**Hand-over: battery-powered portable tennis ball launcher**

I visited a specialist maker of tennis training equipment that sells through dealers. Its customers are coaches and keen players who practise alone on outdoor courts. They want a machine that one person brings by car, wheels to the baseline and runs from a phone. The maker plans 4,000 a year.

**Play**
- Standard balls, 65.4 to 68.6 mm across and 58 g; room for at least 75.
- Ball speed from 30 to 100 km/h, with topspin or backspin.
- One ball every 2 to 8 s.
- Elevation from 10° to 40°, and 25° of sideways sweep in all. It must get from any aim to any other between two balls.

**Transport**
- At most 500 x 400 x 750 mm when packed, and 18 kg without balls and battery.
- The pull handle stands at least 850 mm above the ground in use. It takes a lift of 785 N (80 kg), and a 100 N pull when the full machine is tipped to roll.

**Supply**
- The maker's existing 25.6 V battery, with a two-pin GX20 plug for 10 A. Rated power is 100 W.
- The battery's bag hangs on the machine by a flat hook, up to 25 mm wide and 5 mm thick.

**Safety and surroundings**
- One switch on the machine stops everything.
- Dry felt charges the machine, and players have had shocks, so the charge must go to the court.
- Expect grit, felt dust and damp air, but no play in rain.

**Service**
- Dealers do the repairs. They must be able to change any motor with hand tools, with nothing to adjust afterwards.

The maker assembles by hand at benches. It can take on dedicated tooling only for pieces whose shape needs it.

# The design

### What one shot asks for

I size the thrower for 120 km/h (33.3 m/s), to leave a margin over the 100 km/h asked.

- Energy: 0.5 x 0.058 x 33.3² = 32 J.
- Recoil: 0.058 x 33.3 = 1.9 N s. The head's mass spreads this over some 6 ms, so I use 300 N, still to be measured.
- Balls: a heaped load of 115 weighs just under 66 N.

### Throwing, aiming and feeding

| Choice | Taken | Rejected, and why |
|---|---|---|
| Thrower | Two driven wheels, one above the other | Air: 0.1 bar on a ball gives 35 N, so the 22 J of a 100 km/h shot needs a 0.64 m barrel in a 0.5 m machine. One wheel against a rail: its rim must run at twice the ball's speed, and the spin is always the same way |
| Aim | Head pans and tilts inside a fixed shell | Tilting the whole machine to 40° spills the balls |
| Head support | Yoke with one upright | A second arm would stand in front of the wheel nuts |
| Feed | Disc with four pockets | One pocket must turn at 30 rpm for a ball every 2 s. Six at the same spacing need a 295 mm disc, and the shell's neck is about 273 mm wide inside |

### Gripping the ball

The wheels are 110 mm across and 58 mm wide, with a 44 mm gap. The largest ball first touches them at acos(77/89.3) = 30°, so the rubber needs a friction of 0.59 to draw it in. A wider gap would ease entry but squeeze less.

Each wheel sits directly on a 50 W brushless motor. At 6,500 rpm the rim runs at 37 m/s. The two wheels store about 370 J by estimate, so a 32 J shot slows them by some 4%. The motors restore that in 32/99 = 0.3 s. Different wheel speeds give the spin.

### Keeping recoil away from the aiming gears

The pan axis lies in the ball's plane, so recoil has no lever on it. The shot passes 10.5 mm above the tilt axis, which gives 300 x 0.0105 = 3.2 N m. The head's weight, about 3.3 kg some 32 mm ahead of that axis, gives 1 N m.

Pan and tilt have a drive each, of one type: a self-locking worm gearmotor of 1.4 N m and 24 rpm, a 17-tooth steel pinion and a sector of an 80-tooth gear. It gives 1.4 x 80/17 x 0.95 = 6.3 N m at 31°/s. The tooth force is 6.3/0.06 = 105 N, or 105/(7 x 1.5 x 0.43) = 23 MPa at the root, where acetal yields near 65 MPa; its fatigue is to be tested. Reamed pilots fix the centres at 72.75 mm. Slotted sensors find home, and pins stop both axes 3 to 4° past their ranges.

The support carries more than the gears do:

- **Tilt bushes.** The ball's plane is 75 mm from the nearer bush, and the bushes' middles are 31 mm apart. The nearer one takes 300 x 106/31 = 1.0 kN, or 6 MPa on 14 x 12 mm.
- **Pan bearings.** At 5° elevation the shot passes 107 mm above the lower 6002 bearing. That makes 32 N m over 23 mm: 1.4 kN on the upper bearing and 1.1 kN on the lower, against a static rating near 2.8 kN. The 15 mm post sees 300 x 111/331 = 101 MPa at its shoulder.
- **Yoke.** The 5 mm upright is bent by 300 x 87.5 = 26 N m. If only the 34 mm of plate beside the tilt hub's hole carries this, the stress is 185 MPa, so I choose S355.
- **Base.** A 4 mm doubler spreads the post's 43 N m over screws 90 mm apart.

### One ball at a time

The pockets are 74 mm wide and the drop hole 78 mm. A spring-steel leaf 72 mm above the well's floor holds back the next ball and yields to one that rides high. With friction of 0.3, the full load drags on the disc with about 66 x 0.3 x 0.079 = 1.6 N m; the gearmotor gives 3 N m.

The chute turns the ball through 110° and sends it up towards the wheels. At 45° elevation, about 69 mm stays free between its lip and the upper wheel.

### Materials and processes at 4,000 a year

| Pieces | Material | Process, and what it asks |
|---|---|---|
| Shell, hopper, chute | ABS | Injection moulded; draft, and slides for the shell's window and rear notch and for the hopper's slots; the shell's warning is pad-printed |
| Feed disc, hub cap, leg brackets | PA6-GF30 | Injection moulded, cored to even walls |
| Sectors | Acetal | Injection moulded with bosses, pegs and sensor vane |
| Base pan, rear frame, feeder plate, power panel | DC01, 1.5 to 2.5 mm | Laser cut, bent where needed, powder coated |
| Doubler; head plate | S235, 4 and 5 mm | Laser cut, flat |
| Yoke | S355, 5 mm | Laser cut, one bend of 7.5 mm inside radius |
| Pan post, pivot spindle and sleeve | C45 | Turned |
| Hubs, pinions, stop posts, axle, spacers | 11SMnPb30 | Turned; pinions hobbed |
| Wheel cores and treads | A380; natural rubber | Die cast and turned; moulded on, then turned true |
| Separator, stirrer | 301 spring steel | Laser cut; wire bent |
| Earth bracket, battery hanger | 304, 1.5 mm | Laser cut, one bend |
| Type plate | 5052 | Laser cut, painted |

Sheet parts need no more than drilling jigs. The moulds go to shapes that sheet can't give. I buy the motors, bearings, transport wheels and the complete telescopic handle.

### Power, leads and stopping

Current runs from the GX20 socket through an 8 A fuse and the switch to the board. All current limits together draw 7.3 A. The wheel motors' leads pass through a grommet in the yoke and hang in loops for pan and tilt. Every lead to the board has a latching plug.

At switch-off, an ideal diode keeps the coasting wheels from feeding the other drives, and a chopper puts 5 ohms across the wheels' supply.

### Building and repairing it

1. Fit doubler, pan post, sector and stop to the base pan.
2. Build the yoke with hubs and both drives; lower it onto the post.
3. Build the head on the bench, slide it into the tilt hub and tighten its nut to 30 N m.
4. Add the rear frame with board, then the axle, transport wheels, feeder plate and panel.
5. Lower the shell; fit disc, separator, handle and hopper.

For service, two thumb screws free the hopper. Once the separator and disc are off, four well screws and five skirt screws free the shell.

### Check against the brief

Four changes due before release aren't in the model yet: the wheels' stronger brake, lacquer on the board, seals for the tilt bushes, and static-dissipative ABS for the hopper and shell.

| Target | Verdict |
|---|---|
| 75 balls | Met: about 24 litres at 57% packing and 0.157 litres a ball gives some 87, level |
| 30 to 100 km/h, with spin | To be tested: ball stiffness and rubber friction are estimates |
| A ball every 2 to 8 s | Drive is fast enough: 10 rpm x 4 pockets is one every 1.5 s. Filling of the pockets and the slow end are to be tested |
| 10° to 40°, 25° sweep | Met: 5° to 45°, and 30° |
| Any aim between balls | Met at the rated speed: the full 40° takes 1.3 s |
| 500 x 400 x 750 mm | Met: 446 x 344 x 675 mm |
| 18 kg | About 15 kg by estimate; to be weighed |
| Handle at 850 mm | Met: 956 mm at its top |
| 785 N lift, 100 N pull | The bought handle is rated for 80 kg; its fixing is to be tested |
| 25.6 V, GX20, battery hook | Socket met, at 10 A. The hook is to be tested. At its full 5 mm it needs room behind the hanger's tab, so this is bent out 45°: its 30 x 7 mm slot stands 6 to 11 mm off the hopper's wall, where 25° would leave only 3 to 6 mm |
| 100 W rated | To be tested; with every drive at its limit it briefly draws 187 W |
| One switch stops all | Missed by the wheels, which run on for about 15 s by estimate; feed and aim lose power at once. The wheels' run-down is to be tested |
| Static to the court | Missed by the hopper and shell: the trailing wire from the base drains only the steel, and their plain ABS holds its charge. They need a static-dissipative ABS that touches bare, earthed steel; the whole path is then to be tested |
| Run from a phone | Not shown: the board has Bluetooth, but the app and its range on court are still to be tested |
| Grit, felt dust, damp | To be tested: coated steel, but an open board and dry, unsealed tilt bushes, which need the lacquer and seals named above |
| Motors changed with nothing to adjust | Met: pilots fix both meshes, and the home sensors find the aim again. The pan motor's pinion comes off only with the yoke lifted from its post |

These weak spots stay open:

- The largest ball has under 1 mm to spare at the chute's lip in a full lob, and an estimated 4.5 mm at the window's edge. The tolerances there must be summed before release, and the lip cut back if they use up the gap.
- By estimate the wheels need about 15 s to slow to a tenth of their speed, and the window is open to a hand. ISO 13857 asks 850 mm between an opening of the ball's size and the wheels, which no guard here can give, so a yellow warning against reaching in is printed on the shell above the window, and before release the wheels must get a stronger brake. The 5 ohms take about 2 A from each motor at full speed, and less as it slows. Held at the motors' limit of 2.5 A, or 0.08 N m, the brake would take 613 rad/s off each wheel's 0.0008 kg m² in 0.0008 x 613/0.08 = 6 s. How to hold that current once the switch has cut the supply, and whether the motors bear more, has to be worked out; the braking current is still to be tested.
- The rear frame is screwed to the base at one height only, so the feeder plate and shell must brace it. A 100 N pull sends about 87/0.31 = 280 N through them. Whether the ABS bears this at the well screws has to be calculated; if not, the frame needs stays to the base.
- The yoke's endurance beside the tilt hub needs a long firing test. First, fatigue sums must add the notches that its 185 MPa and the post's 101 MPa leave out; if they fail, the yoke needs thicker plate and the post's sharp shoulder a radius.

design.py (build123d, millimetres) builds the pieces and their assembly, and ends with product, the parts list, where each made piece names the folder of its shop programs. Part 1 of 3:

FILE: design.py
"""Portable tennis ball launcher: a pocketed disc feeds balls down a chute to two throwing wheels that pan and tilt inside a fixed shell."""
import functools
import math

from build123d import *


# ---------------------------------------------------------------- Sizes
# Shell and hopper. A row is (z, half width, front, bow radius, front corner, rear, rear corner).
WALL = 3
SKIRT = [(35, 162, -219, 560, 44, 160, 50), (68, 161.4, -218.4, 560, 44, 159.4, 50)]
BODY = [(84, 161, -209, 440, 70, 159, 50), (180, 159, -201, 440, 62, 157.3, 50), (280, 155.5, -186, 420, 54, 155.5, 50),
        (350, 150.5, -171, 400, 49, 154, 50), (397, 146, -159, 380, 47, 153, 50)]
SHOULDER = (405, 143, -153.5, 360, 45, 151, 49)
NECK = [(405, 139.8, -150.3, 356.8, 41.8, 147.8, 45.8), (440, 139.1, -149.6, 356.8, 41.8, 147.1, 45.8)]
WINDOW = dict(x=-16, bottom=102, side=[(84.5, 111), (90.5, 215), (78, 361)], corner=46)  # its bowed side is (half width, z)
REAR_NOTCH = [(147, 30), (146, 108), (97.5, 108), (95, 367)]  # clears the transport wheels and the rear frame
SKIRT_SCREW_Z, SKIRT_SCREW_Y, SKIRT_DRAFT = 49, (-110, 55), 1  # side screws
HOPPER_FOOT = [SHOULDER, (432, 143.8, -155, 370, 45, 152, 50)]
HOPPER = [(447, 148, -163, 440, 47, 152.7, 52), (540, 157.5, -177, 590, 46, 156.5, 60), (675, 169.5, -193.5, 1100, 46, 162, 70)]
CUFF = [(512, 153, -170, 530, 46, -64, 40), (545, 161, -175.5, 600, 46, -62, 40), (604, 166.3, -183.5, 750, 46, -60, 40),
        (622, 167.8, -190.5, 820, 48, -59, 40), (675, 172, -197, 1100, 49, -57, 40)]
CHANNEL = [(428, 102, 87, 195.5), (675, 121, 101, 219)]  # z, half width at the mouth and at the back, rear
CHANNEL_SILL = 456
SLOT = dict(x=41, z=520, height=113, top_width=36, bottom_width=32, corner=10)
HANGER_X, HANGER_Z = 54, 588
TYPE_PLATE_Z, TYPE_PLATE_SIZE, TYPE_PLATE_T, TYPE_PLATE_EAR, RIVET_X, RIVET_D = 472, (48, 22), 1, 10, 29, 3
GATE_POCKET = (10, 1)  # length and depth, in the shell's shoulder on each side
THUMB_Y, THUMB_Z, THUMB_COLLAR, INSERT, INSERT_BOSS = -60, 414, 8, (5, 4), (11, 4.5)  # a thumb screw on each side pegs the hopper to the neck

# Ball path
BALL_X = -22
FEED_Y, POCKETS, POCKET_R, POCKET_D = 2, 4, 71, 74
DROP = (BALL_X, math.sqrt(POCKET_R**2 - BALL_X**2))  # from the feed axis
DROP_ANGLE = math.degrees(math.atan2(DROP[1], DROP[0]))
DROP_D = 78
WELL_R, WELL_FLOOR, WELL_EDGE, DECK_SLOPE, WELL_BORE = 121, 372, 418, 10, 20
WELL_SCREW_R, WELL_SCREW_ANGLES, WELL_SINK = 86, (23, 157, 235, 305), 2.6
DISC_R, DISC_BOTTOM, DISC_TOP, DISC_WALL, RIB_TOP, PAD_R, PAD_TOP = 118, 3, 43, 2.5, 48, 15, 51.5  # above the well's floor
DISC_HUB_FLATS, DISC_HUB_GROOVE, DISC_HUB_PLAY = 14, (12, 2.5, 8), 0.04  # the groove is (diameter, width, from)
STIRRER_D, STIRRER_START, CAP_SKIRT = 3, 48, 7
STIRRER = dict(straight=98, eye_r=12, eye=78, link=22, sweep_r=70, sweep=80, tail=6)
SEPARATOR_Z, SEPARATOR_R, SEPARATOR_T, SEPARATOR_PITCH = 444, 132, 1, (11, 32)
SEPARATOR_OUTLINE = [(18, 10), (5, 27), (-38, 34), (-86, 8)]  # one side
CHUTE_R, CHUTE_Z, CHUTE_ARC, CHUTE_LIP, CHUTE_WALL, CHUTE_SIDE = 72, 237, 110, 10, 2.5, 10  # the lip aims up at the wheels, and lets the largest ball pass under the upper one in a lob
CHUTE_EAR = (51, 8, 4)  # screw across and behind the drop hole's centre, thickness

# Sheet steel frame
BASE_Z, BASE_T, FRAME_T, THIN_T = 36, 2.5, 2, 1.5
BASE_TOP = BASE_Z + BASE_T
BASE_INSET = WALL + 2 * BASE_T + 0.15
DOUBLER_T, DOUBLER_SIZE, DOUBLER_SCREWS = 4, (110, 124), (90, 104)  # along and across the machine
SIDE_FLANGE_Y, SIDE_FLANGE, FRONT_FLANGE, REAR_FLANGE = -28, (226, 15), (18, 15), (168, 21)  # flanges are (length, height)
FOOT_AT, FOOT_D = (112, -160), 30
REAR_Y, REAR_HALF, REAR_TOP, REAR_DEPTH, REAR_SCREW_Z = 166, 92, 360, 46, 52
FEEDER_Z, FEEDER_FRONT, FEEDER_SCREW_Y, FEEDER_SCREW_Z = 363, -88, 135, (351, 291)
FEEDER_FLANGE, GUSSET_FRONT, GUSSET_TIP = 18, 72, 9  # the flanges' depth, where their gussets start, and the metal round the lower screws
FEEDER_TOP = FEEDER_Z + FRAME_T
BALL_SENSOR_AT, BALL_SENSOR_PITCH = (42, 40), 25.4
AXLE_Y, AXLE_D, ROLL_R, ROLL_HUB, CLIP_GROOVE, CLIP_T = 150, 8, 50, 40, 6, 0.7
ROLL_X = REAR_HALF + 2 + ROLL_HUB / 2
CLIP_X = ROLL_X + ROLL_HUB / 2 + 2
AXLE_HALF = CLIP_X + 3.4
EARTH_AT, EARTH_WIDTH, EARTH_FOOT, EARTH_HIGH, EARTH_EYE = (-103, 77), 20, 16, 49, 28  # the eye is the wire's hole, above the base pan
DRAIN_AT, DRAIN_D = (-82, 76), 7
TIE_HOLE, TIE_FOOT, TIE_BAND = 4.8, 3, 1.2
TIES = {"Loom tie": 12.4, "Feed tie": 4.2, "Drive tie": 8.4, "Sensor tie": 2.7}  # push-mount cable ties: the loop as drawn up
LOOM_TIE_AT, DRIVE_TIE_AT, FEED_TIES_AT, SENSOR_TIE_AT = (48, 96), (79, 96), [(66, 68), (66, -76)], (-60, 104)
GUARD_X, GUARD_Y, GUARD_SIZE = 125, 91, (46, 64)
PANEL_Z, PANEL_SIZE, PANEL_SCREWS, PANEL_OPENING = 280, (104, 84), (90, 70), (74, 56)
SWITCH_AT, LAMP_AT, FUSE_AT, SOCKET_AT = (19, 14), (-18, 15), (19, -12), (-18, -12)
SOCKET_D = 20
BOARD_Z, BOARD_SIZE, BOARD_SCREWS, BOARD_CORNER, BOARD_T, STANDOFF = 170, (150, 120), (140, 110), 3, 1.6, 10
SUPPLY_VOLTS = 25.6
PLUG_ROW = BOARD_SIZE[1] / 2 - 10
PLUGS = {"power": (-58, PLUG_ROW, 2), "lamp": (-46, PLUG_ROW, 2), "feed motor": (-29, PLUG_ROW, 6), "ball sensor": (-11, PLUG_ROW, 4),
         "upper motor": (23, PLUG_ROW, 8), "lower motor": (55, PLUG_ROW, 8), "pan sensor": (-57, -PLUG_ROW, 4), "pan motor": (-40, -PLUG_ROW, 6),
         "tilt motor": (-21, -PLUG_ROW, 6), "tilt sensor": (-4, -PLUG_ROW, 4)}  # place on the board, poles
CLINCH = {3: (4.2, 6.3, 1.5), 4: (5.4, 7.9, 2), 5: (6.4, 8.7, 2), 6: (8.7, 11, 4)}  # self-clinching nuts: hole, body, height

# Head: places on the head plate are (behind, above) the tilt axis
PIVOT_Y, PIVOT_Z, ELEVATION, AIM = -71, 175, (5, 45), 8
PLATE_X, PLATE_T = 30, 5
WHEEL_D, WHEEL_W, TREAD_EDGE, WHEEL_GAP, NIP = 110, 58, 2, 44, (-32, 10.5)
WHEELS = [(NIP[0], NIP[1] + side * (WHEEL_D + WHEEL_GAP) / 2) for side in (1, -1)]
WHEEL_Z = PLATE_X + PLATE_T - BALL_X  # from a motor's face to the middle of its wheel
PLATE_BACK = [(54, 26), (56, -24)]
TILT_COLLAR, TILT_BARREL, TILT_PCD = (36, 15), (20, 26), 30  # the tilt hub on each side of the yoke's inner face: (diameter, length)
BUSH = dict(bore=14, wall=1, length=12, flange=22, radius=1)  # ISO 3547 flanged bush, with its largest radius under the flange
BUSH_PRESS, SLEEVE_PLAY, END_PLAY, SLEEVE_COLLAR = 0.03, 0.05, 0.2, (20, 2)
SPINDLE_D = 10
SPINDLE_HEAD = dict(radius=10.5, rim=2, height=7, crown=4, fillet=0.6)
SPINDLE_SOCKET = (6, 3.5)  # across flats and depth, for the key that holds it against its nut
CORE_D, CORE_HUB, WHEEL_BORE, KEY_W, KEY_L = 96, 22, 8, 2, 16
RIM_W, RIM_T, RIM_LIP = 52, 3.6, (2, 4)  # the tread hooks under a lip at each side, (thick, long)
MOTOR_D, MOTOR_L, MOTOR_PCD, MOTOR_PILOT, MOTOR_SHAFT = 63, 63, 48, 25, 12

# Aiming drives: pan and tilt share sector, pinion, gearmotor and home sensor
PAN_Y, PAN_RANGE, OVERRUN = -20, 15, 3
MODULE, SECTOR_TEETH, SECTOR_CUT, PINION_TEETH = 1.5, 80, 15, 17
PINION_BACKLASH, SECTOR_BACKLASH = 0.1, 0.25
CENTRES = MODULE * (SECTOR_TEETH + PINION_TEETH) / 2
GEARING = SECTOR_TEETH / PINION_TEETH
DRIVE_GAP, YOKE_T, YOKE_BEND, TILT_DRIVE_DIP = 28, 5, 7.5, 15
SECTOR_R, SECTOR_SCREW, SECTOR_PEG, SECTOR_FACE, SECTOR_WEB = 47, 12, 32, 8, 3
TOOTH_LEAD, PILOT_PLAY = 1, 0.1  # the lead-in on the teeth's ends, and the play of the reamed pilots that fix the centres
VANE_R, VANE_ANGLES, SENSOR_PITCH = 42, (22, 48), 19
PINION_Z, PINION_HUB, PINION_WEB, PINION_SINK, SET_SCREW_Z = (7, 23, 32), 20, 3, 8.5, 14  # heights from the gearmotor's face
GEARMOTOR_HOLES = [(x, y) for x in (-12, 28) for y in (-14, 14)]
GEARMOTOR_PILOT, SHAFT_D, SHAFT_FLAT, SHAFT_L = 14, 8, 3, 25
PAN_HUB = dict(bore=15, ring=20.4, seat=32, width=9, length=30, land=20.5)  # two 6002 bearings
HUB_FLANGE, HUB_WALL, HUB_PCD, BEARING_PROUD, BEARING_PRESS, JOURNAL_PLAY = 6, 2.25, 43, 2, 0.01, 0.01
POST_CAP = (10.2, 19.5, 4)
PAN_SPACER = (15.5, 19.5, PAN_HUB["length"] + BEARING_PROUD - 2 * PAN_HUB["width"])
YOKE_FRONT, YOKE_BACK, YOKE_NOSE = -30, 44, 22  # the ends of the yoke's bend, from the pan axis, and its radius round the tilt axis
YOKE_FOOT = [(58, YOKE_BACK), (42, 98), (-26, 98), (-56, 34), (-56, YOKE_FRONT)]
YOKE_UPRIGHT = [(56.5, 109), (56.5, 57), (YOKE_BACK, 36), (YOKE_BACK, YOKE_T + YOKE_BEND), (YOKE_FRONT, YOKE_T + YOKE_BEND), (YOKE_FRONT, 40)]
POST_FLANGE, POST_PCD, POST_PILOT = (46, 5), 34, 12
POST_TOP = DRIVE_GAP + YOKE_T + PAN_HUB["length"]
POST_END = POST_TOP + 18
PAN_STOP_R, TILT_STOP_R, STOP_BODY, STOP_PIN, STOP_THREAD = 42, 36, 18, 8, 9
GROMMET_AT, GROMMET_D = (-12, 100), 20
SLEEVE_SHOULDER = DRIVE_GAP - TILT_COLLAR[1] - BUSH["wall"]  # from the head plate
SLEEVE_L = DRIVE_GAP + TILT_BARREL[1] + BUSH["wall"] + END_PLAY
SPINDLE_END = SLEEVE_L + 19
DISC_HUB_Z, SHAFT_END = FEEDER_TOP + 1.7 - WELL_FLOOR, FEEDER_Z + SHAFT_L - WELL_FLOOR  # above the well's floor
DISC_SEAT = SHAFT_END + 3  # where the cap clamps the disc onto the shaft

# Trolley handle, a bought luggage unit: tubes are (width, depth, bottom, top), outer to inner
LEG_X, TUBE_WALL, TUBE_CORNER = 68, 1, 2
OUTER, MIDDLE, INNER = (26, 24, 42, 385), (22, 18, 340, 652), (18, 12, 607, 925)  # depths and lower ends
LEG_Y = REAR_Y + OUTER[1] / 2
COLLAR_CAP, COLLAR_SLEEVE, BLOCK_PLUG, BLOCK_FOOT, SLIDE_PLAY = 3, 45, 26, 12, 0.2  # sleeves and blocks
PIN_D, PIN_L, PIN_RISE, PIN_TRAVEL = 6, 12, 12, 2
INNER_TRAVEL, MIDDLE_TRAVEL = INNER[2] - BLOCK_FOOT - MIDDLE[2] - BLOCK_PLUG, MIDDLE[3] - OUTER[3] - COLLAR_CAP
LOWER_PIN_Z, UPPER_PIN_Z = MIDDLE[2] + PIN_RISE, INNER[2] + PIN_RISE
BRACKET_Z, BRACKET_SCREW_X, BRACKET_SIZE, BRACKET_WALL = (95, 344), 40, (178, 31), 3
GRIP_Z, GRIP_DEPTH, GRIP_WALL, GRIP_SCREW, GRIP_CROWN, GRIP_PANEL = 905, 13, 2.2, 9, 49, 64
GRIP_ARCH, GRIP_END = 19.5, [(54, 23.5), (57.5, -12), (78, -12), (84, 44)]  # the underside's middle, and one end of the outline
BUTTON_OVAL, BUTTON_TOP, BUTTON_H, STROKE = (21, 7.5), 51, 16, 6

# ---------------------------------------------------------------- Frames
ON = (Align.CENTER, Align.CENTER, Align.MIN)
UNDER = (Align.CENTER, Align.CENTER, Align.MAX)
FLIP = Rot(180, 0, 0)
REAR = Plane.XZ.offset(-REAR_Y).location  # on the rear frame's outer face: x across, y up, z forward
PANEL = REAR * Pos(0, PANEL_Z, -THIN_T)
BOARD = REAR * Pos(0, BOARD_Z, STANDOFF)
FEEDER = Pos(0, FEED_Y, FEEDER_Z)
WELL = Pos(0, FEED_Y, WELL_FLOOR)
PAN = Pos(BALL_X, PAN_Y, BASE_TOP) * Rot(0, 0, 90)  # a drive's frame: z from the sector's seat to the yoke, x toward the pinion
PIVOT = Plane.YZ.offset(PLATE_X + PLATE_T).location * Pos(PIVOT_Y, PIVOT_Z)
TILT = PIVOT * Rot(0, 0, -TILT_DRIVE_DIP)
HEAD = PIVOT * Rot(0, 0, -AIM)
YOKE = Pos(BALL_X, PAN_Y, BASE_TOP + DRIVE_GAP)
TILT_SECTOR_TURN = (ELEVATION[1] - ELEVATION[0]) / 2
HEAD_SECTOR = Rot(0, 0, TILT_SECTOR_TURN - TILT_DRIVE_DIP + ELEVATION[0])
HEAD_STOP = Rot(0, 0, ELEVATION[0] - 90) * Pos(TILT_STOP_R, 0)
PAN_MOTOR, TILT_MOTOR = (Pos(CENTRES, 0, DRIVE_GAP + YOKE_T) * Rot(0, 0, turn) * FLIP for turn in (-90, 0))
FEED_MOTOR = Rot(0, 0, -90)
HOME_SENSOR = Rot(0, 0, VANE_ANGLES[0]) * Pos(VANE_R, 0, DRIVE_GAP) * FLIP
CHUTE_UPRIGHT = Rot(-CHUTE_ARC / 2, 0, 0)  # the chute is drawn with its opening up, as it is moulded
CHUTE = Pos(BALL_X, FEED_Y + DROP[1] - CHUTE_R, CHUTE_Z) * CHUTE_UPRIGHT.inverse()
CHUTE_TOP = CHUTE_UPRIGHT * Pos(0, CHUTE_R, FEEDER_Z - CHUTE_Z)
CHUTE_BEND = CHUTE_UPRIGHT * Rot(-CHUTE_ARC, 0, 0) * Pos(0, CHUTE_R)
CHUTE_MOUTH = CHUTE_BEND * Pos(0, DROP_D / 2 + CHUTE_WALL, -CHUTE_LIP) * Rot(CHUTE_ARC - 90, 0, 0)  # it stands plumb, so the sides reach as far as the lip
SEPARATOR = Pos(0, FEED_Y, SEPARATOR_Z) * Rot(0, 0, DROP_ANGLE) * Pos(SEPARATOR_R, 0)


def polar(radius, angle):
    return radius * math.cos(math.radians(angle)), radius * math.sin(math.radians(angle))


def ring(diameter, count=4, start=45):
    return [Pos(*polar(diameter / 2, start + 360 * k / count)) for k in range(count)]


def corners(size):
    return [Pos(x * size[0] / 2, y * size[1] / 2) for x in (-1, 1) for y in (-1, 1)]


def channel_row(z):
    (z0, *low), (z1, *high) = CHANNEL
    return [a + (b - a) * (z - z0) / (z1 - z0) for a, b in zip(low, high)]


CHANNEL_LEAN = math.degrees(math.atan2(CHANNEL[1][3] - CHANNEL[0][3], CHANNEL[1][0] - CHANNEL[0][0]))
HANGER, RIVETS = (Plane((0, channel_row(z)[2], z), x_dir=(-1, 0, 0), z_dir=(0, *polar(1, -CHANNEL_LEAN))).location for z in (HANGER_Z, TYPE_PLATE_Z))
TYPE_PLATE = RIVETS * Pos(0, 0, -WALL - TYPE_PLATE_T)
SKIRT_LEAN = (SKIRT_SCREW_Z - SKIRT[0][0]) * (SKIRT[0][1] - SKIRT[1][1]) / (SKIRT[1][0] - SKIRT[0][0])
SKIRT_SCREWS = [Pos(x, y, SKIRT_SCREW_Z) * Rot(0, 0, way) * Rot(0, 90 - SKIRT_DRAFT, 0) for x, y, way in
                [(0, SKIRT[0][2] + SKIRT_LEAN, -90), *[(s * (SKIRT[0][1] - SKIRT_LEAN), y, 90 - 90 * s) for s in (-1, 1) for y in SKIRT_SCREW_Y]]]
SKIRT_GRIP = Vector(BASE_INSET - SKIRT_LEAN, SKIRT_SCREW_Z - BASE_Z - 2 * BASE_T).dot(Vector(*polar(1, SKIRT_DRAFT))) - BASE_T  # shell and flange
NECK_SIDE, FOOT_SIDE = (low[1] + (high[1] - low[1]) * (THUMB_Z - low[0]) / (high[0] - low[0]) for low, high in (NECK, HOPPER_FOOT))
THUMB_SCREWS = [Pos(s * NECK_SIDE, THUMB_Y, THUMB_Z) * Rot(0, 90 * s, 0) for s in (-1, 1)]
WELL_SCREWS = [Pos(*polar(WELL_SCREW_R, angle)) for angle in WELL_SCREW_ANGLES]
SECTOR_SCREWS, SECTOR_PEGS = ([Pos(*polar(SECTOR_R, s * angle)) for s in (-1, 1)] for angle in (SECTOR_SCREW, SECTOR_PEG))
CHUTE_SCREWS = [Pos(DROP[0] + s * CHUTE_EAR[0], DROP[1] + CHUTE_EAR[1]) for s in (-1, 1)]
BALL_SENSOR_SCREWS = [Pos(BALL_SENSOR_AT[0] + 7, BALL_SENSOR_AT[1] + s * BALL_SENSOR_PITCH / 2) for s in (-1, 1)]
SEPARATOR_SCREWS = [Pos(SEPARATOR_PITCH[0], 0), *[Pos(0, s * SEPARATOR_PITCH[1] / 2) for s in (-1, 1)]]
SENSOR_SCREWS = [Pos(s * SENSOR_PITCH / 2, 0) for s in (-1, 1)]
HANGER_SCREWS, RIVET_HOLES = ([Pos(s * x, 0) for s in (-1, 1)] for x in (HANGER_X, RIVET_X))
REAR_SCREWS = [Pos(x, REAR_SCREW_Z) for x in (0, -LEG_X, LEG_X)]
BRACKET_SCREWS = [Pos(s * BRACKET_SCREW_X, z) for z in BRACKET_Z for s in (-1, 1)]
FEEDER_SCREWS = [Pos(s * REAR_HALF, FEEDER_SCREW_Y, z) * Rot(0, 90 * s, 0) for s in (-1, 1) for z in FEEDER_SCREW_Z]
FEET = [Pos(s * FOOT_AT[0], FOOT_AT[1]) for s in (-1, 1)]
PAN_STOP = Pos(0, PAN_STOP_R)
HUB_SCREWS, TILT_SCREWS = ring(HUB_PCD), ring(TILT_PCD)


# ---------------------------------------------------------------- Shared features
def turned(profile):
    """A body of revolution about z from (radius, z) points."""
    with BuildPart() as body:
        with BuildSketch(Plane.XZ):
            Polygon(*profile, align=None)
        revolve(axis=Axis.Z)
    return body.part


def inside_corners(edges):
    """Those of the edges at which two faces meet in a sharp hollow corner."""
    def hollow(edge):
        middle, faces = edge @ 0.5, [face for face in edge.topo_parent.faces() if any(edge.is_same(other) for other in face.edges())]
        first, second = faces[0].normal_at(middle), faces[-1].normal_at(middle)
        return first.get_angle(second) > 45 and edge.topo_parent.is_inside(middle + (first - second).normalized() * 0.1)

    return edges.filter_by(hollow)


def bend(at, outward, width, thick, angle=90, up=(0, 0, 1), radius=None):
    """The bend that leaves a sheet's underside at a point, with an inside radius of one thickness unless given, and the plane of the flange beyond it."""
    at, outward, up, radius = Vector(at), Vector(outward), Vector(up), radius or thick
    along = outward.cross(up)
    line = Axis(at + up * (thick + radius if angle > 0 else -radius), along * math.copysign(1, angle))
    with BuildPart() as strip:
        with BuildSketch(Plane(at, x_dir=along, z_dir=-outward)):
            Rectangle(width, thick, align=(Align.CENTER, Align.MIN))
        revolve(axis=line, revolution_arc=abs(angle))
    return strip.part, Plane(line.position + (at - line.position).rotate(line, abs(angle)), x_dir=along, z_dir=up.rotate(line, abs(angle)))


def flanged(at, outward, width, height, thick, angle=90, corner=4):
    """A bend and its flange, with the free corners rounded."""
    strip, plane = bend(at, outward, width, thick, angle)
    with BuildPart() as flange:
        add(strip)
        with BuildSketch(plane) as face:
            Rectangle(width, height, align=(Align.CENTER, Align.MIN))
            fillet(face.vertices().group_by(Axis.Y)[-1], corner)
        extrude(amount=thick)
    return flange.part


def fan(inner, outer, start, end):
    """A part of a ring, between two radii and two angles."""
    middle = (start + end) / 2
    with BuildSketch() as face:
        with BuildLine():
            ThreePointArc(polar(outer, start), polar(outer, middle), polar(outer, end))
            Line(polar(outer, end), polar(inner, end))
            ThreePointArc(polar(inner, end), polar(inner, middle), polar(inner, start))
            Line(polar(inner, start), polar(outer, start))
        make_face()
    return face.sketch


def tooth(teeth, backlash):
    """One 20 degree involute tooth on +x."""
    pitch, pressure = MODULE * teeth / 2, math.radians(20)
    base, root, tip = pitch * math.cos(pressure), pitch - 1.25 * MODULE, pitch + MODULE

    def flank(radius, side):
        roll = math.acos(min(base / radius, 1))
        half = (math.pi * MODULE / 2 - backlash) / (2 * pitch) + math.tan(pressure) - pressure - math.tan(roll) + roll
        return polar(radius, side * math.degrees(half))

    start = max(base, root)
    with BuildSketch() as face:
        with BuildLine():
            for side in (-1, 1):
                ThreePointArc(flank(start, side), flank((start + tip) / 2, side), flank(tip, side))
            ThreePointArc(flank(tip, -1), (tip, 0), flank(tip, 1))
            Polyline(flank(start, -1), flank(root - 0.5, -1), flank(root - 0.5, 1), flank(start, 1))
        make_face()
    return face.sketch


def flatted(diameter, flat):
    """A round with one flat, toward +x."""
    with BuildSketch() as face:
        Circle(diameter / 2)
        split(bisect_by=Plane.YZ.offset(flat), keep=Keep.BOTTOM)
    return face.sketch


# ---------------------------------------------------------------- Shell and hopper
def plan(row, inset=0.0, drop=0.0):
    """The outline of one row: a bowed front, straight sides and back, round corners."""
    z, half, front, bow, corner, rear, heel = row
    half, front, rear, bow = half - inset, front + inset, rear - inset, bow - inset
    side = front + bow - math.sqrt(bow**2 - half**2)
    with BuildSketch(Plane.XY.offset(z - drop)) as outline:
        with BuildLine():
            Polyline((half, side), (half, rear), (-half, rear), (-half, side))
            ThreePointArc((-half, side), (0, front), (half, side))
        make_face()
        fillet(outline.vertices().group_by(Axis.Y)[0], corner - inset)
        fillet(outline.vertices().group_by(Axis.Y)[-1], heel - inset)
    return outline.sketch


@functools.cache
def shell_form(inset=0):
    """The shell as a full body, with the sloping deck and the feeder's well; with an inset, the room inside it."""
    drop, edge = inset / 2, WELL_R + 2 + inset
    with BuildPart() as form:
        loft([plan(SKIRT[0], inset), plan(SKIRT[1], inset, drop), plan(BODY[0], inset, drop)], ruled=True)
        loft([plan(row, inset, drop) for row in BODY])
        loft([plan(BODY[-1], inset, drop), plan(SHOULDER, inset, inset)])
        loft([plan(row, inset, inset) for row in NECK])
        with BuildSketch(Plane.XZ.offset(-FEED_Y)) as well:
            Polygon((0, WELL_FLOOR - inset), (WELL_R + inset, WELL_FLOOR - inset), (edge, WELL_EDGE - inset),
                    (edge + 150, WELL_EDGE - inset + 150 * math.tan(math.radians(DECK_SLOPE))), (0, 460), align=None)
            fillet(well.vertices().filter_by(lambda v: 0 < v.X < edge + 1 and v.Y < WELL_FLOOR + 1), 2 + inset)
            fillet(well.vertices().filter_by(lambda v: abs(v.X - edge) < 0.01), 6 - inset)
        revolve(axis=Axis((0, FEED_Y, 0), (0, 0, 1)), mode=Mode.SUBTRACT)
        deck = form.faces().filter_by(GeomType.CONE).sort_by(lambda f: f.bounding_box().max.Z)[-1]
        fillet([e for e in deck.edges() if e.geom_type not in (GeomType.CIRCLE, GeomType.LINE)], 1.5 * WALL - inset)
    return form.part


def window_cutter():
    with BuildPart() as cutter:
        with BuildSketch(Plane.XZ.offset(135)) as window:
            with BuildLine():
                left, right = (ThreePointArc(*[(WINDOW["x"] + s * half, z) for half, z in WINDOW["side"]]) for s in (-1, 1))
                ThreePointArc(left @ 0, (WINDOW["x"], WINDOW["bottom"]), right @ 0)
                Line(left @ 1, right @ 1)
            make_face()
            fillet(window.vertices(), WINDOW["corner"])
        extrude(amount=130, taper=-1)
    return cutter.part


def notch_cutter():
    with BuildPart() as cutter:
        with BuildSketch(Plane.XZ.offset(-130)) as notch:
            Polygon(*REAR_NOTCH, *[(-x, z) for x, z in reversed(REAR_NOTCH)], align=None)
            fillet(notch.vertices().filter_by(lambda v: v.Y > SKIRT[0][0]), 5)
        extrude(amount=-80, taper=-1)
    return cutter.part


@functools.cache
def shell_moulding():
    """The shell as it leaves the mould, before the holes in its sides and the shaft's hole are drilled."""
    with BuildPart() as bosses:  # for the thumb screws' inserts, under the deck
        with BuildSketch(Plane.XY.offset(THUMB_Z - INSERT_BOSS[0] / 2)):
            with Locations(*[(s * NECK_SIDE, THUMB_Y) for s in (-1, 1)]):
                RectangleRounded(2 * INSERT_BOSS[1], INSERT_BOSS[0], 1)
        extrude(amount=2 * INSERT_BOSS[0], taper=-1)
        add(shell_form(WALL / 2), mode=Mode.INTERSECT)
    with BuildPart() as shell:
        add(shell_form())
        add(shell_form(WALL), mode=Mode.SUBTRACT)
        add(window_cutter(), mode=Mode.SUBTRACT)
        add(notch_cutter(), mode=Mode.SUBTRACT)
        add(bosses.part)
        with Locations(*[Rot(0, 0, turn) * Pos(NECK[0][1], 0, SHOULDER[0]) for turn in (0, 180)]):  # room for the stubs of the hopper's gates
            Box(2 * WALL, *GATE_POCKET, align=(Align.MIN, Align.CENTER, Align.MAX), mode=Mode.SUBTRACT)
        with Locations(*[Pos(0, FEED_Y, FEEDER_TOP) * at for at in WELL_SCREWS]):
            Cone(6.5, 6.8, WELL_FLOOR - FEEDER_TOP - 1, align=ON)
            Cylinder(2.25, WELL_FLOOR - FEEDER_TOP, align=ON, mode=Mode.SUBTRACT)
        with Locations(*[WELL * at for at in WELL_SCREWS]):  # the screws' heads lie under the floor
            Cone(4.1, 4.3, WELL_SINK, align=UNDER, mode=Mode.SUBTRACT)
        with Locations(WELL * Pos(*DROP)):
            Cylinder(DROP_D / 2, WALL, align=UNDER, mode=Mode.SUBTRACT)
        with Locations(*[SEPARATOR * at for at in SEPARATOR_SCREWS]):  # bosses for the separator
            Cone(4.7, 4.2, SEPARATOR_Z - WELL_EDGE - 0.5, align=UNDER)
        for at in SEPARATOR_SCREWS[1:]:  # webs tie the outer bosses to the middle one against a jam
            with BuildSketch(Plane(SEPARATOR * Pos(0, 0, -1))):
                SlotCenterPoint((at.position + SEPARATOR_SCREWS[0].position) / 2, at.position, 1.8)
            extrude(amount=WELL_EDGE + 2 - SEPARATOR_Z, taper=-0.6)
        with Locations(*[SEPARATOR * at for at in SEPARATOR_SCREWS]):
            Cone(1.5, 1.7, SEPARATOR_Z - WELL_EDGE - 2, align=UNDER, mode=Mode.SUBTRACT)
    return shell.part


def make_shell():
    """A yellow warning against reaching in is printed above its window."""
    with BuildPart() as shell:
        add(shell_moulding())
        with Locations(*SKIRT_SCREWS):
            Cylinder(2.25, 4 * WALL, mode=Mode.SUBTRACT)
        with Locations(WELL):
            Cylinder(WELL_BORE / 2, 4 * WALL, mode=Mode.SUBTRACT)
        with Locations(*THUMB_SCREWS):
            Cylinder(INSERT[0] / 2, 2 * INSERT_BOSS[1] + 1, mode=Mode.SUBTRACT)
    return shell.part


def channel_plan(z, inset):
    mouth, back, rear = channel_row(z)
    with BuildSketch(Plane.XY.offset(z)) as outline:
        Polygon((mouth + 3 - inset, 140), (back - inset, rear - inset), (inset - back, rear - inset), (inset - mouth - 3, 140), align=None)
        fillet(outline.vertices().group_by(Axis.Y)[-1], 7 - inset)
    return outline.sketch


@functools.cache
def hopper_form(inset=0):
    """The hopper as a full body: foot, flared bowl, the raised cuff round its front and the channel for the handle."""
    with BuildPart() as channel:
        loft([channel_plan(row[0], inset) for row in CHANNEL])
        split(bisect_by=Plane((0, channel_row(CHANNEL_SILL)[2], CHANNEL_SILL - inset), z_dir=(0, -1, 3)))
    upper, lower = channel.part.split(Plane.XY.offset(HOPPER[0][0]), Keep.BOTH)
    with BuildPart() as form:
        loft([plan(row, inset) for row in HOPPER])
        add(upper)
        fillet(inside_corners(form.edges()), 2 + inset)  # where the channel leaves the bowl
        loft([plan(row, inset) for row in (*HOPPER_FOOT, HOPPER[0])], ruled=True)
        add(lower)
        loft([plan(row, inset) for row in CUFF], ruled=True)
    return form.part


def slot_cutter():
    top, bottom, half = SLOT["top_width"] / 2, SLOT["bottom_width"] / 2, SLOT["height"] / 2
    with BuildPart() as cutter:
        with BuildSketch(Plane.XZ.offset(145)) as slots:
            with Locations(*[(s * SLOT["x"], SLOT["z"]) for s in (-1, 1)]):
                Polygon((-bottom, -half), (bottom, -half), (top, half), (-top, half), align=None)
            fillet(slots.vertices(), SLOT["corner"])
        extrude(amount=100, taper=-1)
    return cutter.part


@functools.cache
def hopper_moulding():
    with BuildPart() as hopper:
        add(hopper_form())
        add(hopper_form(WALL), mode=Mode.SUBTRACT)
        add(slot_cutter(), mode=Mode.SUBTRACT)
    return hopper.part


def make_hopper():
    with BuildPart() as hopper:
        add(hopper_moulding())
        with Locations(*[HANGER * at for at in HANGER_SCREWS]):
            Cylinder(2.25, 4 * WALL, mode=Mode.SUBTRACT)
        with Locations(*[RIVETS * at for at in RIVET_HOLES]):
            Cylinder(RIVET_D / 2 + 0.1, 4 * WALL, mode=Mode.SUBTRACT)
        with Locations(*THUMB_SCREWS):
            Cylinder(THUMB_COLLAR / 2 + 0.25, 2 * WALL, align=ON, mode=Mode.SUBTRACT)
    return hopper.part


def make_type_plate():
    """It is riveted by two ears to the inside of the handle's channel, above the sill."""
    with BuildPart() as plate:
        with BuildSketch():
            RectangleRounded(*TYPE_PLATE_SIZE, 2)
            SlotCenterToCenter(2 * RIVET_X, TYPE_PLATE_EAR)
            with Locations(*RIVET_HOLES):
                Circle(RIVET_D / 2 + 0.1, mode=Mode.SUBTRACT)
        extrude(amount=TYPE_PLATE_T)
    return plate.part


def make_battery_hanger():
    """The battery bag's hook goes into the slot of the tab"""
    with BuildPart() as hanger:
        with BuildSketch():
            RectangleRounded(2 * HANGER_X + 16, 18, 4)
            with Locations(*HANGER_SCREWS):
                Circle(2.25, mode=Mode.SUBTRACT)
        extrude(amount=THIN_T)
        strip, tab = bend((0, -9, 0), (0, -1, 0), 44, THIN_T, 45)  # leaves room for a 5 mm hook between the slot and the hopper
        add(strip)
        with BuildSketch(tab) as face:
            Rectangle(44, 20, align=(Align.CENTER, Align.MIN))
            fillet(face.vertices().group_by(Axis.Y)[-1], 6)
            with Locations((0, 11)):
                SlotOverall(30, 7, mode=Mode.SUBTRACT)
        extrude(amount=THIN_T)
    return hanger.part


# ---------------------------------------------------------------- Frame
def make_base_pan():
    half, front, rear = SKIRT[0][1] - BASE_INSET, SKIRT[0][2] + BASE_INSET, REAR_Y - FRAME_T - 2 * BASE_T
    on_floor = Pos(0, 0, -BASE_TOP) * PAN
    with BuildPart() as pan:
        with BuildSketch() as floor:
            add(plan((0, half, front + 2, 550, 38, rear, 4)))
            with Locations((0, front)):
                Rectangle(FRONT_FLANGE[0], 10, align=(Align.CENTER, Align.MIN))
            with Locations(*[(s * (REAR_HALF + 45), GUARD_Y + 40) for s in (-1, 1)]):  # room for the transport wheels
                RectangleRounded(80, 80, 3, mode=Mode.SUBTRACT)
            with Locations(*FEET):
                Circle(CLINCH[6][0] / 2, mode=Mode.SUBTRACT)
            with Locations(on_floor):
                Circle((POST_PILOT + PILOT_PLAY) / 2, mode=Mode.SUBTRACT)
                for places, diameter in ((ring(POST_PCD) + [PAN_STOP], 5.5), (SECTOR_SCREWS, 4.5), (SECTOR_PEGS, 4.1), (corners(DOUBLER_SCREWS), CLINCH[5][0])):
                    with Locations(*places):
                        Circle(diameter / 2, mode=Mode.SUBTRACT)
            with Locations(EARTH_AT):
                Circle(CLINCH[4][0] / 2, mode=Mode.SUBTRACT)
            with Locations(SENSOR_TIE_AT):
                Circle(TIE_HOLE / 2, mode=Mode.SUBTRACT)
            with Locations(DRAIN_AT):
                Circle(DRAIN_D / 2, mode=Mode.SUBTRACT)
        extrude(amount=BASE_T)
        for side in (-1, 1):
            add(flanged((side * half, SIDE_FLANGE_Y, 0), (side, 0, 0), *SIDE_FLANGE, BASE_T, 90 + SKIRT_DRAFT))
            add(flanged((side * GUARD_X, GUARD_Y, 0), (0, 1, 0), *GUARD_SIZE, BASE_T))  # it keeps the wheel's dirt out
        add(flanged((0, front, 0), (0, -1, 0), *FRONT_FLANGE, BASE_T, 90 + SKIRT_DRAFT))
        add(flanged((0, rear, 0), (0, 1, 0), *REAR_FLANGE, BASE_T))
        with Locations(*[Pos(0, 0, -BASE_Z) * at for at in SKIRT_SCREWS]):
            Cylinder(CLINCH[4][0] / 2, 2 * WALL + BASE_T, align=UNDER, mode=Mode.SUBTRACT)
        with Locations(*[Pos(0, 0, -BASE_Z) * REAR * at for at in REAR_SCREWS]):
            Cylinder(CLINCH[5][0] / 2, FRAME_T + BASE_T, align=ON, mode=Mode.SUBTRACT)
    return pan.part


def make_doubler():
    """It lies under the base pan and spreads the recoil from the pan post"""
    with BuildPart() as plate:
        with BuildSketch():
            RectangleRounded(*DOUBLER_SIZE, 10)
            for places, diameter in ((ring(POST_PCD) + corners(DOUBLER_SCREWS) + [PAN_STOP], 5.5), (SECTOR_SCREWS, 4.5)):
                with Locations(*places):
                    Circle(diameter / 2, mode=Mode.SUBTRACT)
        extrude(amount=DOUBLER_T)
    return plate.part


def make_rear_frame():
    flat, height, middle = REAR_HALF - 2 * FRAME_T, REAR_TOP - BASE_TOP, (REAR_TOP + BASE_TOP) / 2
    with BuildPart() as frame:
        with BuildSketch():
            with Locations((0, middle)):
                Rectangle(2 * flat, height)
            with Locations((0, REAR_TOP)):  # the feeder plate's seat
                Rectangle(2 * flat - 8, FEEDER_Z - REAR_TOP, align=(Align.CENTER, Align.MIN))
            with Locations(*REAR_SCREWS):
                Circle(2.75, mode=Mode.SUBTRACT)
            with Locations(*BRACKET_SCREWS):
                Circle(CLINCH[5][0] / 2, mode=Mode.SUBTRACT)
            with Locations((0, PANEL_Z)):
                RectangleRounded(*PANEL_OPENING, 5, mode=Mode.SUBTRACT)
                with Locations(*corners(PANEL_SCREWS)):
                    Circle(CLINCH[4][0] / 2, mode=Mode.SUBTRACT)
            with Locations(*[Pos(0, BOARD_Z) * at for at in corners(BOARD_SCREWS)]):
                Circle(2.1, mode=Mode.SUBTRACT)
        extrude(amount=FRAME_T)
        for side in (-1, 1):
            add(flanged((side * flat, middle, 0), (side, 0, 0), height, REAR_DEPTH - 2 * FRAME_T, FRAME_T, corner=2))
        with BuildSketch(Plane.ZY):
            with Locations((REAR_Y - AXLE_Y, ROLL_R)):
                Circle(AXLE_D / 2 + 0.125)
            with Locations(*[(REAR_Y - FEEDER_SCREW_Y, z) for z in FEEDER_SCREW_Z]):
                Circle(CLINCH[4][0] / 2)
        extrude(amount=REAR_HALF, both=True, mode=Mode.SUBTRACT)
    return frame.part


def make_feeder_plate():
    """It lies on the rear frame's top edge, and a gusset on each flange carries the overhang."""
    flat, rear = REAR_HALF - FRAME_T, REAR_Y - FEED_Y
    length, middle = rear - FEEDER_FRONT, (rear + FEEDER_FRONT) / 2
    edge, tip, screw = -FRAME_T - FEEDER_FLANGE, FEEDER_SCREW_Z[1] - GUSSET_TIP - FEEDER_Z, FEEDER_SCREW_Y - FEED_Y
    with BuildPart() as plate:
        with BuildSketch():
            with Locations((0, middle)):
                Rectangle(2 * flat, length)
            Circle(GEARMOTOR_PILOT / 2 + 0.15, mode=Mode.SUBTRACT)
            with Locations(DROP):
                Circle(DROP_D / 2, mode=Mode.SUBTRACT)
            for places, diameter in (([FEED_MOTOR * Pos(*at) for at in GEARMOTOR_HOLES] + CHUTE_SCREWS, 4.5), (WELL_SCREWS, CLINCH[4][0]), (BALL_SENSOR_SCREWS, 3.4)):
                with Locations(*places):
                    Circle(diameter / 2, mode=Mode.SUBTRACT)
            with Locations(*[(x, y - FEED_Y) for x, y in (LOOM_TIE_AT, DRIVE_TIE_AT, *FEED_TIES_AT)]):
                Circle(TIE_HOLE / 2, mode=Mode.SUBTRACT)
        extrude(amount=FRAME_T)
        for side in (-1, 1):
            add(bend((side * flat, middle, 0), (side, 0, 0), length, FRAME_T, -90)[0])
            with BuildSketch(Plane.YZ.offset(side * REAR_HALF)) as flange:
                Polygon((FEEDER_FRONT, -FRAME_T), (FEEDER_FRONT, edge), (GUSSET_FRONT, edge), (screw - GUSSET_TIP, tip), (screw + GUSSET_TIP, tip),
                        (rear, edge), (rear, -FRAME_T), align=None)
                fillet(flange.vertices().filter_by(lambda v: v.Y < edge + 1), 4)
            extrude(amount=FRAME_T, dir=(side, 0, 0))
        with Locations(*[FEEDER.inverse() * at for at in FEEDER_SCREWS]):
            Cylinder(2.1, FRAME_T, align=ON, mode=Mode.SUBTRACT)
    return plate.part


def make_power_panel():
    with BuildPart() as panel:
        with BuildSketch():
            RectangleRounded(*PANEL_SIZE, 5)
            with Locations(*corners(PANEL_SCREWS)):
                Circle(2.25, mode=Mode.SUBTRACT)
            with Locations(SWITCH_AT):  # panel cut-out of a KCD1 rocker switch
                Rectangle(19.2, 12.9, mode=Mode.SUBTRACT)
            for at, diameter in ((LAMP_AT, 8.2), (FUSE_AT, 12.2), (SOCKET_AT, SOCKET_D + 0.2)):  # M8, M12 and GX20 panel holes
                with Locations(at):
                    Circle(diameter / 2, mode=Mode.SUBTRACT)
        extrude(amount=THIN_T)
    return panel.part


def make_earth_bracket():
    """It holds the wire that drains the balls' static charge to the court."""
    with BuildPart() as bracket:
        with BuildSketch() as foot:
            Rectangle(EARTH_WIDTH, EARTH_FOOT)
            fillet(foot.vertices().group_by(Axis.Y)[-1], 2)
            Circle(2.25, mode=Mode.SUBTRACT)
        extrude(amount=THIN_T)
        add(flanged((0, -EARTH_FOOT / 2, 0), (0, -1, 0), EARTH_WIDTH, EARTH_HIGH - 2 * THIN_T, THIN_T, corner=2))
        with BuildSketch(Plane.XZ):
            with Locations((0, EARTH_EYE)):
                Circle(2)
        extrude(amount=EARTH_FOOT, mode=Mode.SUBTRACT)
    return bracket.part


def make_axle():
    with BuildPart() as axle:
        Cylinder(AXLE_D / 2, 2 * AXLE_HALF)
        chamfer(axle.edges().filter_by(GeomType.CIRCLE), 0.5)
        with BuildSketch(Plane.XZ):  # grooves for DIN 6799 clips
            with Locations(*[(AXLE_D / 2, s * (CLIP_X + (CLIP_T + 0.05) / 2)) for s in (-1, 1)]):
                Rectangle(AXLE_D - CLIP_GROOVE, CLIP_T + 0.05)
        revolve(axis=Axis.Z, mode=Mode.SUBTRACT)
    return axle.part


def make_main_board():
    with BuildPart() as board:
        with BuildSketch():
            RectangleRounded(*BOARD_SIZE, BOARD_CORNER)
            with Locations(*corners(BOARD_SCREWS)):
                Circle(1.6, mode=Mode.SUBTRACT)
        extrude(amount=BOARD_T)
    return board.part


# ---------------------------------------------------------------- Pan and tilt
def post_profile():
    """From the thread's end down to the pilot, on the base's top face."""
    flange, high = POST_FLANGE[0] / 2, POST_FLANGE[1]
    seat, shoulder, pilot = (PAN_HUB["bore"] - JOURNAL_PLAY) / 2, DRIVE_GAP + YOKE_T - BEARING_PROUD, POST_PILOT / 2
    return [(4, POST_END), (5, POST_END - 1), (5, POST_TOP - 2), (seat - 0.5, POST_TOP - 2), (seat, POST_TOP - 2.5), (seat, shoulder),
            (9.5, shoulder), (10, shoulder - 0.5), (10, high + 2), (12, high), (flange - 0.5, high), (flange, high - 0.5), (flange, 0),
            (pilot, 0), (pilot, -1.5), (pilot - 0.5, -2)]


def make_pan_post():
    profile = post_profile()
    with BuildPart() as post:
        add(turned([(0, profile[0][1]), *profile, (0, profile[-1][1])]))
        with Locations(*ring(POST_PCD)):
            Cylinder(2.5, POST_FLANGE[1], align=ON, mode=Mode.SUBTRACT)
    return post.part


def pan_hub_profiles():
    """Outside and bore, from the barrel's end down past the flange to z = 0.
    The lower bearing stands proud and locates the hub in the yoke. The land between the seats centres the spacer."""
    size = PAN_HUB
    top, seat, barrel, flange = size["length"], (size["seat"] - BEARING_PRESS) / 2, size["seat"] / 2 + HUB_WALL, HUB_PCD / 2 + 3.5
    upper, lower, relief, land = top - size["width"], size["width"] - BEARING_PROUD, size["seat"] / 2 - 2, size["land"] / 2
    outside = [(barrel - 0.5, top), (barrel, top - 0.5), (barrel, HUB_FLANGE), (flange - 0.5, HUB_FLANGE), (flange, HUB_FLANGE - 0.5), (flange, 0.5), (flange - 0.5, 0)]
    bore = [(seat + 0.4, top), (seat, top - 0.4), (seat, upper), (relief, upper), (land, upper - relief + land),
            (land, lower + relief - land), (relief, lower), (seat, lower), (seat, 0.4), (seat + 0.4, 0)]
    return outside, bore


def make_pan_hub():
    outside, bore = pan_hub_profiles()
    with BuildPart() as hub:
        add(turned(outside + bore[::-1]))
        with Locations(*HUB_SCREWS):
            Cylinder(2, HUB_FLANGE, align=ON, mode=Mode.SUBTRACT)
    return hub.part


def tilt_hub_profiles():
    """Outside and bore, from the barrel's end down to the collar's free face; z = 0 lies on the yoke.
    The bore's chamfers clear the radius under the bushes' flanges."""
    collar, barrel, seat = TILT_COLLAR[0] / 2, TILT_BARREL[0] / 2, BUSH["bore"] / 2 + BUSH["wall"]
    top, end, mouth = TILT_BARREL[1], -TILT_COLLAR[1], BUSH["radius"]
    outside = [(barrel - 0.5, top), (barrel, top - 0.5), (barrel, 0), (collar - 0.5, 0), (collar, -0.5), (collar, end + 0.5), (collar - 0.5, end)]
    return outside, [(seat + mouth, top), (seat, top - mouth), (seat, end + mouth), (seat + mouth, end)]


def make_tilt_hub():
    """A collar that is screwed to the yoke's upright, and a slim barrel through it; each end takes a bush."""
    outside, bore = tilt_hub_profiles()
    with BuildPart() as hub:
        add(turned(outside + bore[::-1]))
        with Locations(*TILT_SCREWS):
            Cylinder(2, TILT_COLLAR[1], align=UNDER, mode=Mode.SUBTRACT)
    return hub.part


def sleeve_profile():
    """From the end under the nut, along the journal and over the thrust collar, down to the head plate, z = 0."""
    journal, neck, collar, back = (BUSH["bore"] - SLEEVE_PLAY) / 2, BUSH["bore"] / 2, SLEEVE_COLLAR[0] / 2, SLEEVE_SHOULDER - SLEEVE_COLLAR[1]
    return [(journal - 0.3, SLEEVE_L), (journal, SLEEVE_L - 0.3), (journal, SLEEVE_SHOULDER), (collar - 0.3, SLEEVE_SHOULDER), (collar, SLEEVE_SHOULDER - 0.3),
            (collar, back + 0.3), (collar - 0.3, back), (neck + 1, back), (neck, back - 1), (neck, 0.2), (neck - 0.2, 0)]


def make_pivot_sleeve():
    """The spindle's nut clamps it to the head plate. It turns in the hub's bushes, between its collar and the cap under the nut."""
    profile = sleeve_profile()
    with BuildPart() as journal:
        add(turned([(0, SLEEVE_L), *profile, (0, 0)]))
        Hole((SPINDLE_D + PILOT_PLAY) / 2)
        chamfer(journal.edges().filter_by(GeomType.CIRCLE).group_by(SortBy.RADIUS)[0], 0.2)
    return journal.part


def make_pivot_spindle():
    """z = 0 is the head plate's right face."""
    shank, end, head = (SPINDLE_D - JOURNAL_PLAY) / 2, SPINDLE_END, SPINDLE_HEAD
    crown, (flats, depth) = (head["crown"], -PLATE_T - head["height"]), SPINDLE_SOCKET
    with BuildPart() as spindle:
        with BuildSketch(Plane.XZ) as section:
            with BuildLine():
                Polyline(crown, (flats / 2, crown[1]), (flats / 2, crown[1] + depth + 1), (0, crown[1] + depth + 1 + 0.3 * flats), (0, end),
                         (shank - 1, end), (shank, end - 1), (shank, -PLATE_T), (head["radius"], -PLATE_T), (head["radius"], -PLATE_T - head["rim"]))
                RadiusArc((head["radius"], -PLATE_T - head["rim"]), crown, head["radius"])
            make_face()
            fillet(section.vertices().sort_by_distance((shank, -PLATE_T))[0], head["fillet"])
        revolve(axis=Axis.Z)
        with BuildSketch(Plane.XY.offset(crown[1])):
            RegularPolygon(flats / 2 + 0.04, 6, major_radius=False)
        extrude(amount=depth, mode=Mode.SUBTRACT)
    return spindle.part


def stop_profile():
    """From the pin's tip down to the face that is screwed to the base pan or the head plate."""
    body, pin, shoulder, top = STOP_BODY / 2, STOP_PIN / 2, DRIVE_GAP - 2, DRIVE_GAP + YOKE_T + 1
    return [(pin - 0.5, top), (pin, top - 0.5), (pin, shoulder), (body - 0.5, shoulder), (body, shoulder - 0.5), (body, 0.3), (body - 0.3, 0)]


def make_stop_post():
    profile = stop_profile()
    return turned([(0, profile[0][1]), *profile, (2.5, 0), (2.5, STOP_THREAD), (2.1, STOP_THREAD), (2.1, STOP_THREAD + 2), (0, STOP_THREAD + 3.3)])


def spacer(bore, outside, length):
    with BuildPart() as bush:
        Cylinder(outside / 2, length, align=ON)
        Hole(bore / 2)
        chamfer(bush.edges().filter_by(GeomType.CIRCLE), 0.3)
    return bush.part


def make_post_cap():
    """A thick washer under the nuts of the pan post and the pivot spindle."""
    return spacer(*POST_CAP)


def make_pan_spacer():
    return spacer(*PAN_SPACER)


def drive_holes(pilot, screws, motor):
    """What one aiming drive needs in the yoke: the hub's pilot and screws, the gearmotor's pilot and screws, and the sensor's M3 threads."""
    flat = lambda at: Pos(at.position.X, at.position.Y)
    with BuildSketch() as holes:
        Circle(pilot / 2 + 0.1)
        with Locations((CENTRES, 0)):
            Circle((GEARMOTOR_PILOT + PILOT_PLAY) / 2)
        with Locations(*screws, *[flat(motor * Pos(*at)) for at in GEARMOTOR_HOLES]):
            Circle(2.25)
        with Locations(*[flat(HOME_SENSOR * at) for at in SENSOR_SCREWS]):
            Circle(1.5)
    return holes.sketch

def make_yoke():
    """The foot turns on the pan post; the upright carries the tilt hub, and the gap under its nose stops the tilt at both ends."""
    pan, tilt = (Plane(YOKE.inverse() * frame * Pos(0, 0, DRIVE_GAP)) for frame in (PAN, TILT))
    inside, front, back = tilt.origin.X, YOKE_FRONT, YOKE_BACK
    pivot = Vector(tilt.origin.Y, tilt.origin.Z)
    about = lambda radius, angle: pivot + Vector(*polar(radius, angle))
    stop = OVERRUN + math.degrees(STOP_PIN / 2 / TILT_STOP_R)
    low, high = -90 + stop, -90 - (ELEVATION[1] - ELEVATION[0]) - stop
    gap, hook, heel = TILT_STOP_R - 5.5, TILT_STOP_R + 4, TILT_STOP_R + 6
    with BuildPart() as yoke:
        with BuildSketch() as foot:
            Polygon((inside - YOKE_BEND, front), (inside - YOKE_BEND, back), *YOKE_FOOT, align=None)
            fillet(foot.vertices().filter_by(lambda v: v.X < 60), 8)
            SlotArc(CenterArc((0, 0), PAN_STOP_R, 180 - PAN_RANGE - OVERRUN, 2 * (PAN_RANGE + OVERRUN), mode=Mode.PRIVATE), STOP_PIN + 1, mode=Mode.SUBTRACT)
        extrude(amount=YOKE_T)
        add(bend((inside - YOKE_BEND, (front + back) / 2, 0), (1, 0, 0), back - front, YOKE_T, radius=YOKE_BEND)[0])
        with BuildSketch(Plane.YZ.offset(inside)) as upright:
            with BuildLine():
                Polyline(about(YOKE_NOSE, 80), *YOKE_UPRIGHT, about(heel, low), about(gap, low))
                RadiusArc(about(gap, low), about(gap, high), gap)
                Polyline(about(gap, high), about(hook, high), about(hook, high - 12), about(YOKE_NOSE, 170))
                RadiusArc(about(YOKE_NOSE, 170), about(YOKE_NOSE, 80), YOKE_NOSE)
            make_face()
            fillet(upright.vertices().filter_by(lambda v: v.Y > 20 and (v.X > 40 or abs(v.X - front) < 0.01)), 8)
            fillet(upright.vertices().sort_by_distance(about(gap, low))[0], 5)  # the recoil passes round this corner
            fillet(upright.vertices().filter_by(lambda v: v.Y < pivot.Y and v.X < pivot.X - 10 and gap - 0.5 < (Vector(v.X, v.Y) - pivot).length < heel + 0.5), 2)
            with Locations((GROMMET_AT[0] - PAN_Y, GROMMET_AT[1] - YOKE.position.Z)):
                Circle(GROMMET_D / 2, mode=Mode.SUBTRACT)
        extrude(amount=YOKE_T)
        for plane, *drive in ((pan, PAN_HUB["seat"], HUB_SCREWS, PAN_MOTOR), (tilt, TILT_BARREL[0], TILT_SCREWS, TILT_MOTOR)):
            with BuildSketch(plane):
                add(drive_holes(*drive))
            extrude(amount=YOKE_T, mode=Mode.SUBTRACT)
    return yoke.part


def make_head_plate():
    """z = 0 is the right face, which carries the motors and the sector."""
    with BuildPart() as plate:
        with BuildSketch() as face:
            with BuildLine():
                end, (x, top), (_, bottom) = MOTOR_D / 2 + 1, *WHEELS
                ThreePointArc((x - end, top), (x, top + end), Vector(x, top) + Vector(*polar(end, 35)))
                Polyline(Vector(x, top) + Vector(*polar(end, 35)), *PLATE_BACK, Vector(x, bottom) + Vector(*polar(end, -45)))
                ThreePointArc(Vector(x, bottom) + Vector(*polar(end, -45)), (x, bottom - end), (x - end, bottom))
                Line((x - end, bottom), (x - end, top))
            make_face()
            fillet(face.vertices().filter_by(lambda v: v.X > 50), 15)
            Circle((SPINDLE_D + PILOT_PLAY) / 2, mode=Mode.SUBTRACT)
            with Locations(*WHEELS):
                Circle(MOTOR_PILOT / 2 + 0.1, mode=Mode.SUBTRACT)
                with Locations(*ring(MOTOR_PCD, start=0)):
                    Circle(2.25, mode=Mode.SUBTRACT)
            for places, diameter in ((SECTOR_SCREWS, 4.5), (SECTOR_PEGS, 4.1)):
                with Locations(*[HEAD_SECTOR * at for at in places]):
                    Circle(diameter / 2, mode=Mode.SUBTRACT)
            with Locations(HEAD_STOP):
                Circle(2.75, mode=Mode.SUBTRACT)
        extrude(amount=-PLATE_T)
        pivot = plate.edges().filter_by(GeomType.CIRCLE).group_by(Axis.Z)[0].sort_by_distance((0, 0, 0))[0]
        chamfer(pivot, SPINDLE_HEAD["fillet"])
    return plate.part


def make_sector():
    """A toothed rim on a web, with two screw bosses, two pegs and the vane for the home sensor."""
    root, span = MODULE * (SECTOR_TEETH / 2 - 1.25), 360 / SECTOR_TEETH * (SECTOR_CUT - 1) / 2
    with BuildPart() as pointed:  # a tooth's end narrows, to find its way into the pinion
        extrude(tooth(SECTOR_TEETH, SECTOR_BACKLASH), amount=SECTOR_FACE, dir=(0, 0, 1))
        extrude(pointed.faces().sort_by(Axis.Z)[-1], amount=TOOTH_LEAD, taper=20)
    with BuildPart() as sector:
        with BuildSketch():
            add(fan(36, root, -span - 7, VANE_ANGLES[1] + 3))
        extrude(amount=SECTOR_WEB)
        loft([Pos(0, 0, SECTOR_WEB) * fan(root - 3, root, -span - 4, span + 4), Pos(0, 0, SECTOR_FACE) * fan(root - 2.8, root, -span - 3.8, span + 3.8)])
        with PolarLocations(0, SECTOR_CUT, -span, 2 * span, endpoint=True):
            add(pointed.part)
        loft([Pos(0, 0, SECTOR_WEB) * fan(VANE_R - 1, VANE_R + 1, VANE_ANGLES[0] - 0.7, VANE_ANGLES[1] + 0.7),
              Pos(0, 0, DRIVE_GAP - 4.5) * fan(VANE_R - 0.7, VANE_R + 0.7, *VANE_ANGLES)])
        with Locations(*SECTOR_SCREWS):
            Cone(4.3, 4.1, 14, align=ON)
            Cone(1.45, 1.7, 14, align=ON, mode=Mode.SUBTRACT)
        with Locations(*SECTOR_PEGS):
            Cone(1.85, 1.95, 1.8, align=UNDER)
    return sector.part


def make_pinion():
    """z = 0 is the gearmotor's face. A screw draws its web onto the shaft's end, and a set screw bears on the flat."""
    (start, teeth, end), tip = PINION_Z, MODULE * (PINION_TEETH / 2 + 1)
    with BuildPart() as pinion:
        with BuildSketch(Plane.XY.offset(teeth)):
            Circle(MODULE * (PINION_TEETH / 2 - 1.25))
            with PolarLocations(0, PINION_TEETH):
                add(tooth(PINION_TEETH, PINION_BACKLASH))
        extrude(amount=end - teeth)
        add(turned([(tip - TOOTH_LEAD, end), (tip + TOOTH_LEAD, end), (tip + TOOTH_LEAD, end - 2 * TOOTH_LEAD)]), mode=Mode.SUBTRACT)
        add(turned([(0, start), (PINION_HUB / 2 - 0.5, start), (PINION_HUB / 2, start + 0.5), (PINION_HUB / 2, teeth), (0, teeth)]))
        with Locations((0, 0, SHAFT_L)):
            Cylinder(SHAFT_D / 2 + 0.005, SHAFT_L, align=UNDER, mode=Mode.SUBTRACT)
        chamfer(pinion.edges().filter_by(GeomType.CIRCLE).group_by(Axis.Z)[0].sort_by(SortBy.RADIUS)[0], 0.4)
        with Locations((0, 0, end)):
            CounterBoreHole(2.25, PINION_SINK / 2, end - SHAFT_L - PINION_WEB)
        with BuildSketch(Plane.YZ):
            with Locations((0, SET_SCREW_Z)):
                Circle(2)
        extrude(amount=PINION_HUB, mode=Mode.SUBTRACT)
    return pinion.part


# ---------------------------------------------------------------- Throwing wheels
def both_sides(half):
    """A section from its upper half, which runs from the middle plane to the axis."""
    return [*half, *[(r, -z) for r, z in reversed(half[1:])]]


def rim_profile():
    """One half of the turned rim: along the outside, round the lip, and down the inside to where the cut runs out above the web."""
    rim, wide, (thick, long) = CORE_D / 2, RIM_W / 2, RIM_LIP
    return [(rim, 0), (rim, wide - 0.5), (rim - 0.5, wide), (rim - thick, wide), (rim - thick, wide - long), (rim - RIM_T, wide - long),
            (rim - RIM_T - 0.5, 6), (rim - RIM_T - 1.5, 5)]


def core_casting(stock=0.0):
    """Rim, web and hub, drafted from the middle plane; the rim has stock all round, and more may be left on the hub's faces."""
    rim, wide, hub = CORE_D / 2, RIM_W / 2 + 0.5, CORE_HUB / 2 + stock
    half = [(rim + 0.9, 0), (rim + 0.4, wide), (rim - RIM_T - 0.3, wide), (rim - RIM_T - 1.1, 2), (9, 2), (8.4, hub), (0, hub)]
    with BuildPart() as core:
        with BuildSketch(Plane.XZ) as section:
            Polygon(*both_sides(half), align=None)
            fillet(section.vertices().filter_by(lambda v: abs(abs(v.Y) - 2) < 0.01), 2)
        revolve(axis=Axis.Z)
    return core.part


def make_wheel_core():
    """The rim is turned true to the bore, inside and out. The finished wheel is balanced to G6.3 by drilling the web where it needs it"""
    with BuildPart() as core:
        add(core_casting())
        add(turned(both_sides([*rim_profile(), (0, RIM_W / 2)])), mode=Mode.INTERSECT)
        Hole(WHEEL_BORE / 2)
        chamfer(core.edges().filter_by(GeomType.CIRCLE).filter_by(lambda e: abs(e.radius - WHEEL_BORE / 2) < 0.01), 0.3)
        Box(WHEEL_BORE / 2 + 1, KEY_W, CORE_HUB, align=(Align.MIN, Align.CENTER, Align.CENTER), mode=Mode.SUBTRACT)  # DIN 6885 keyway
    return core.part
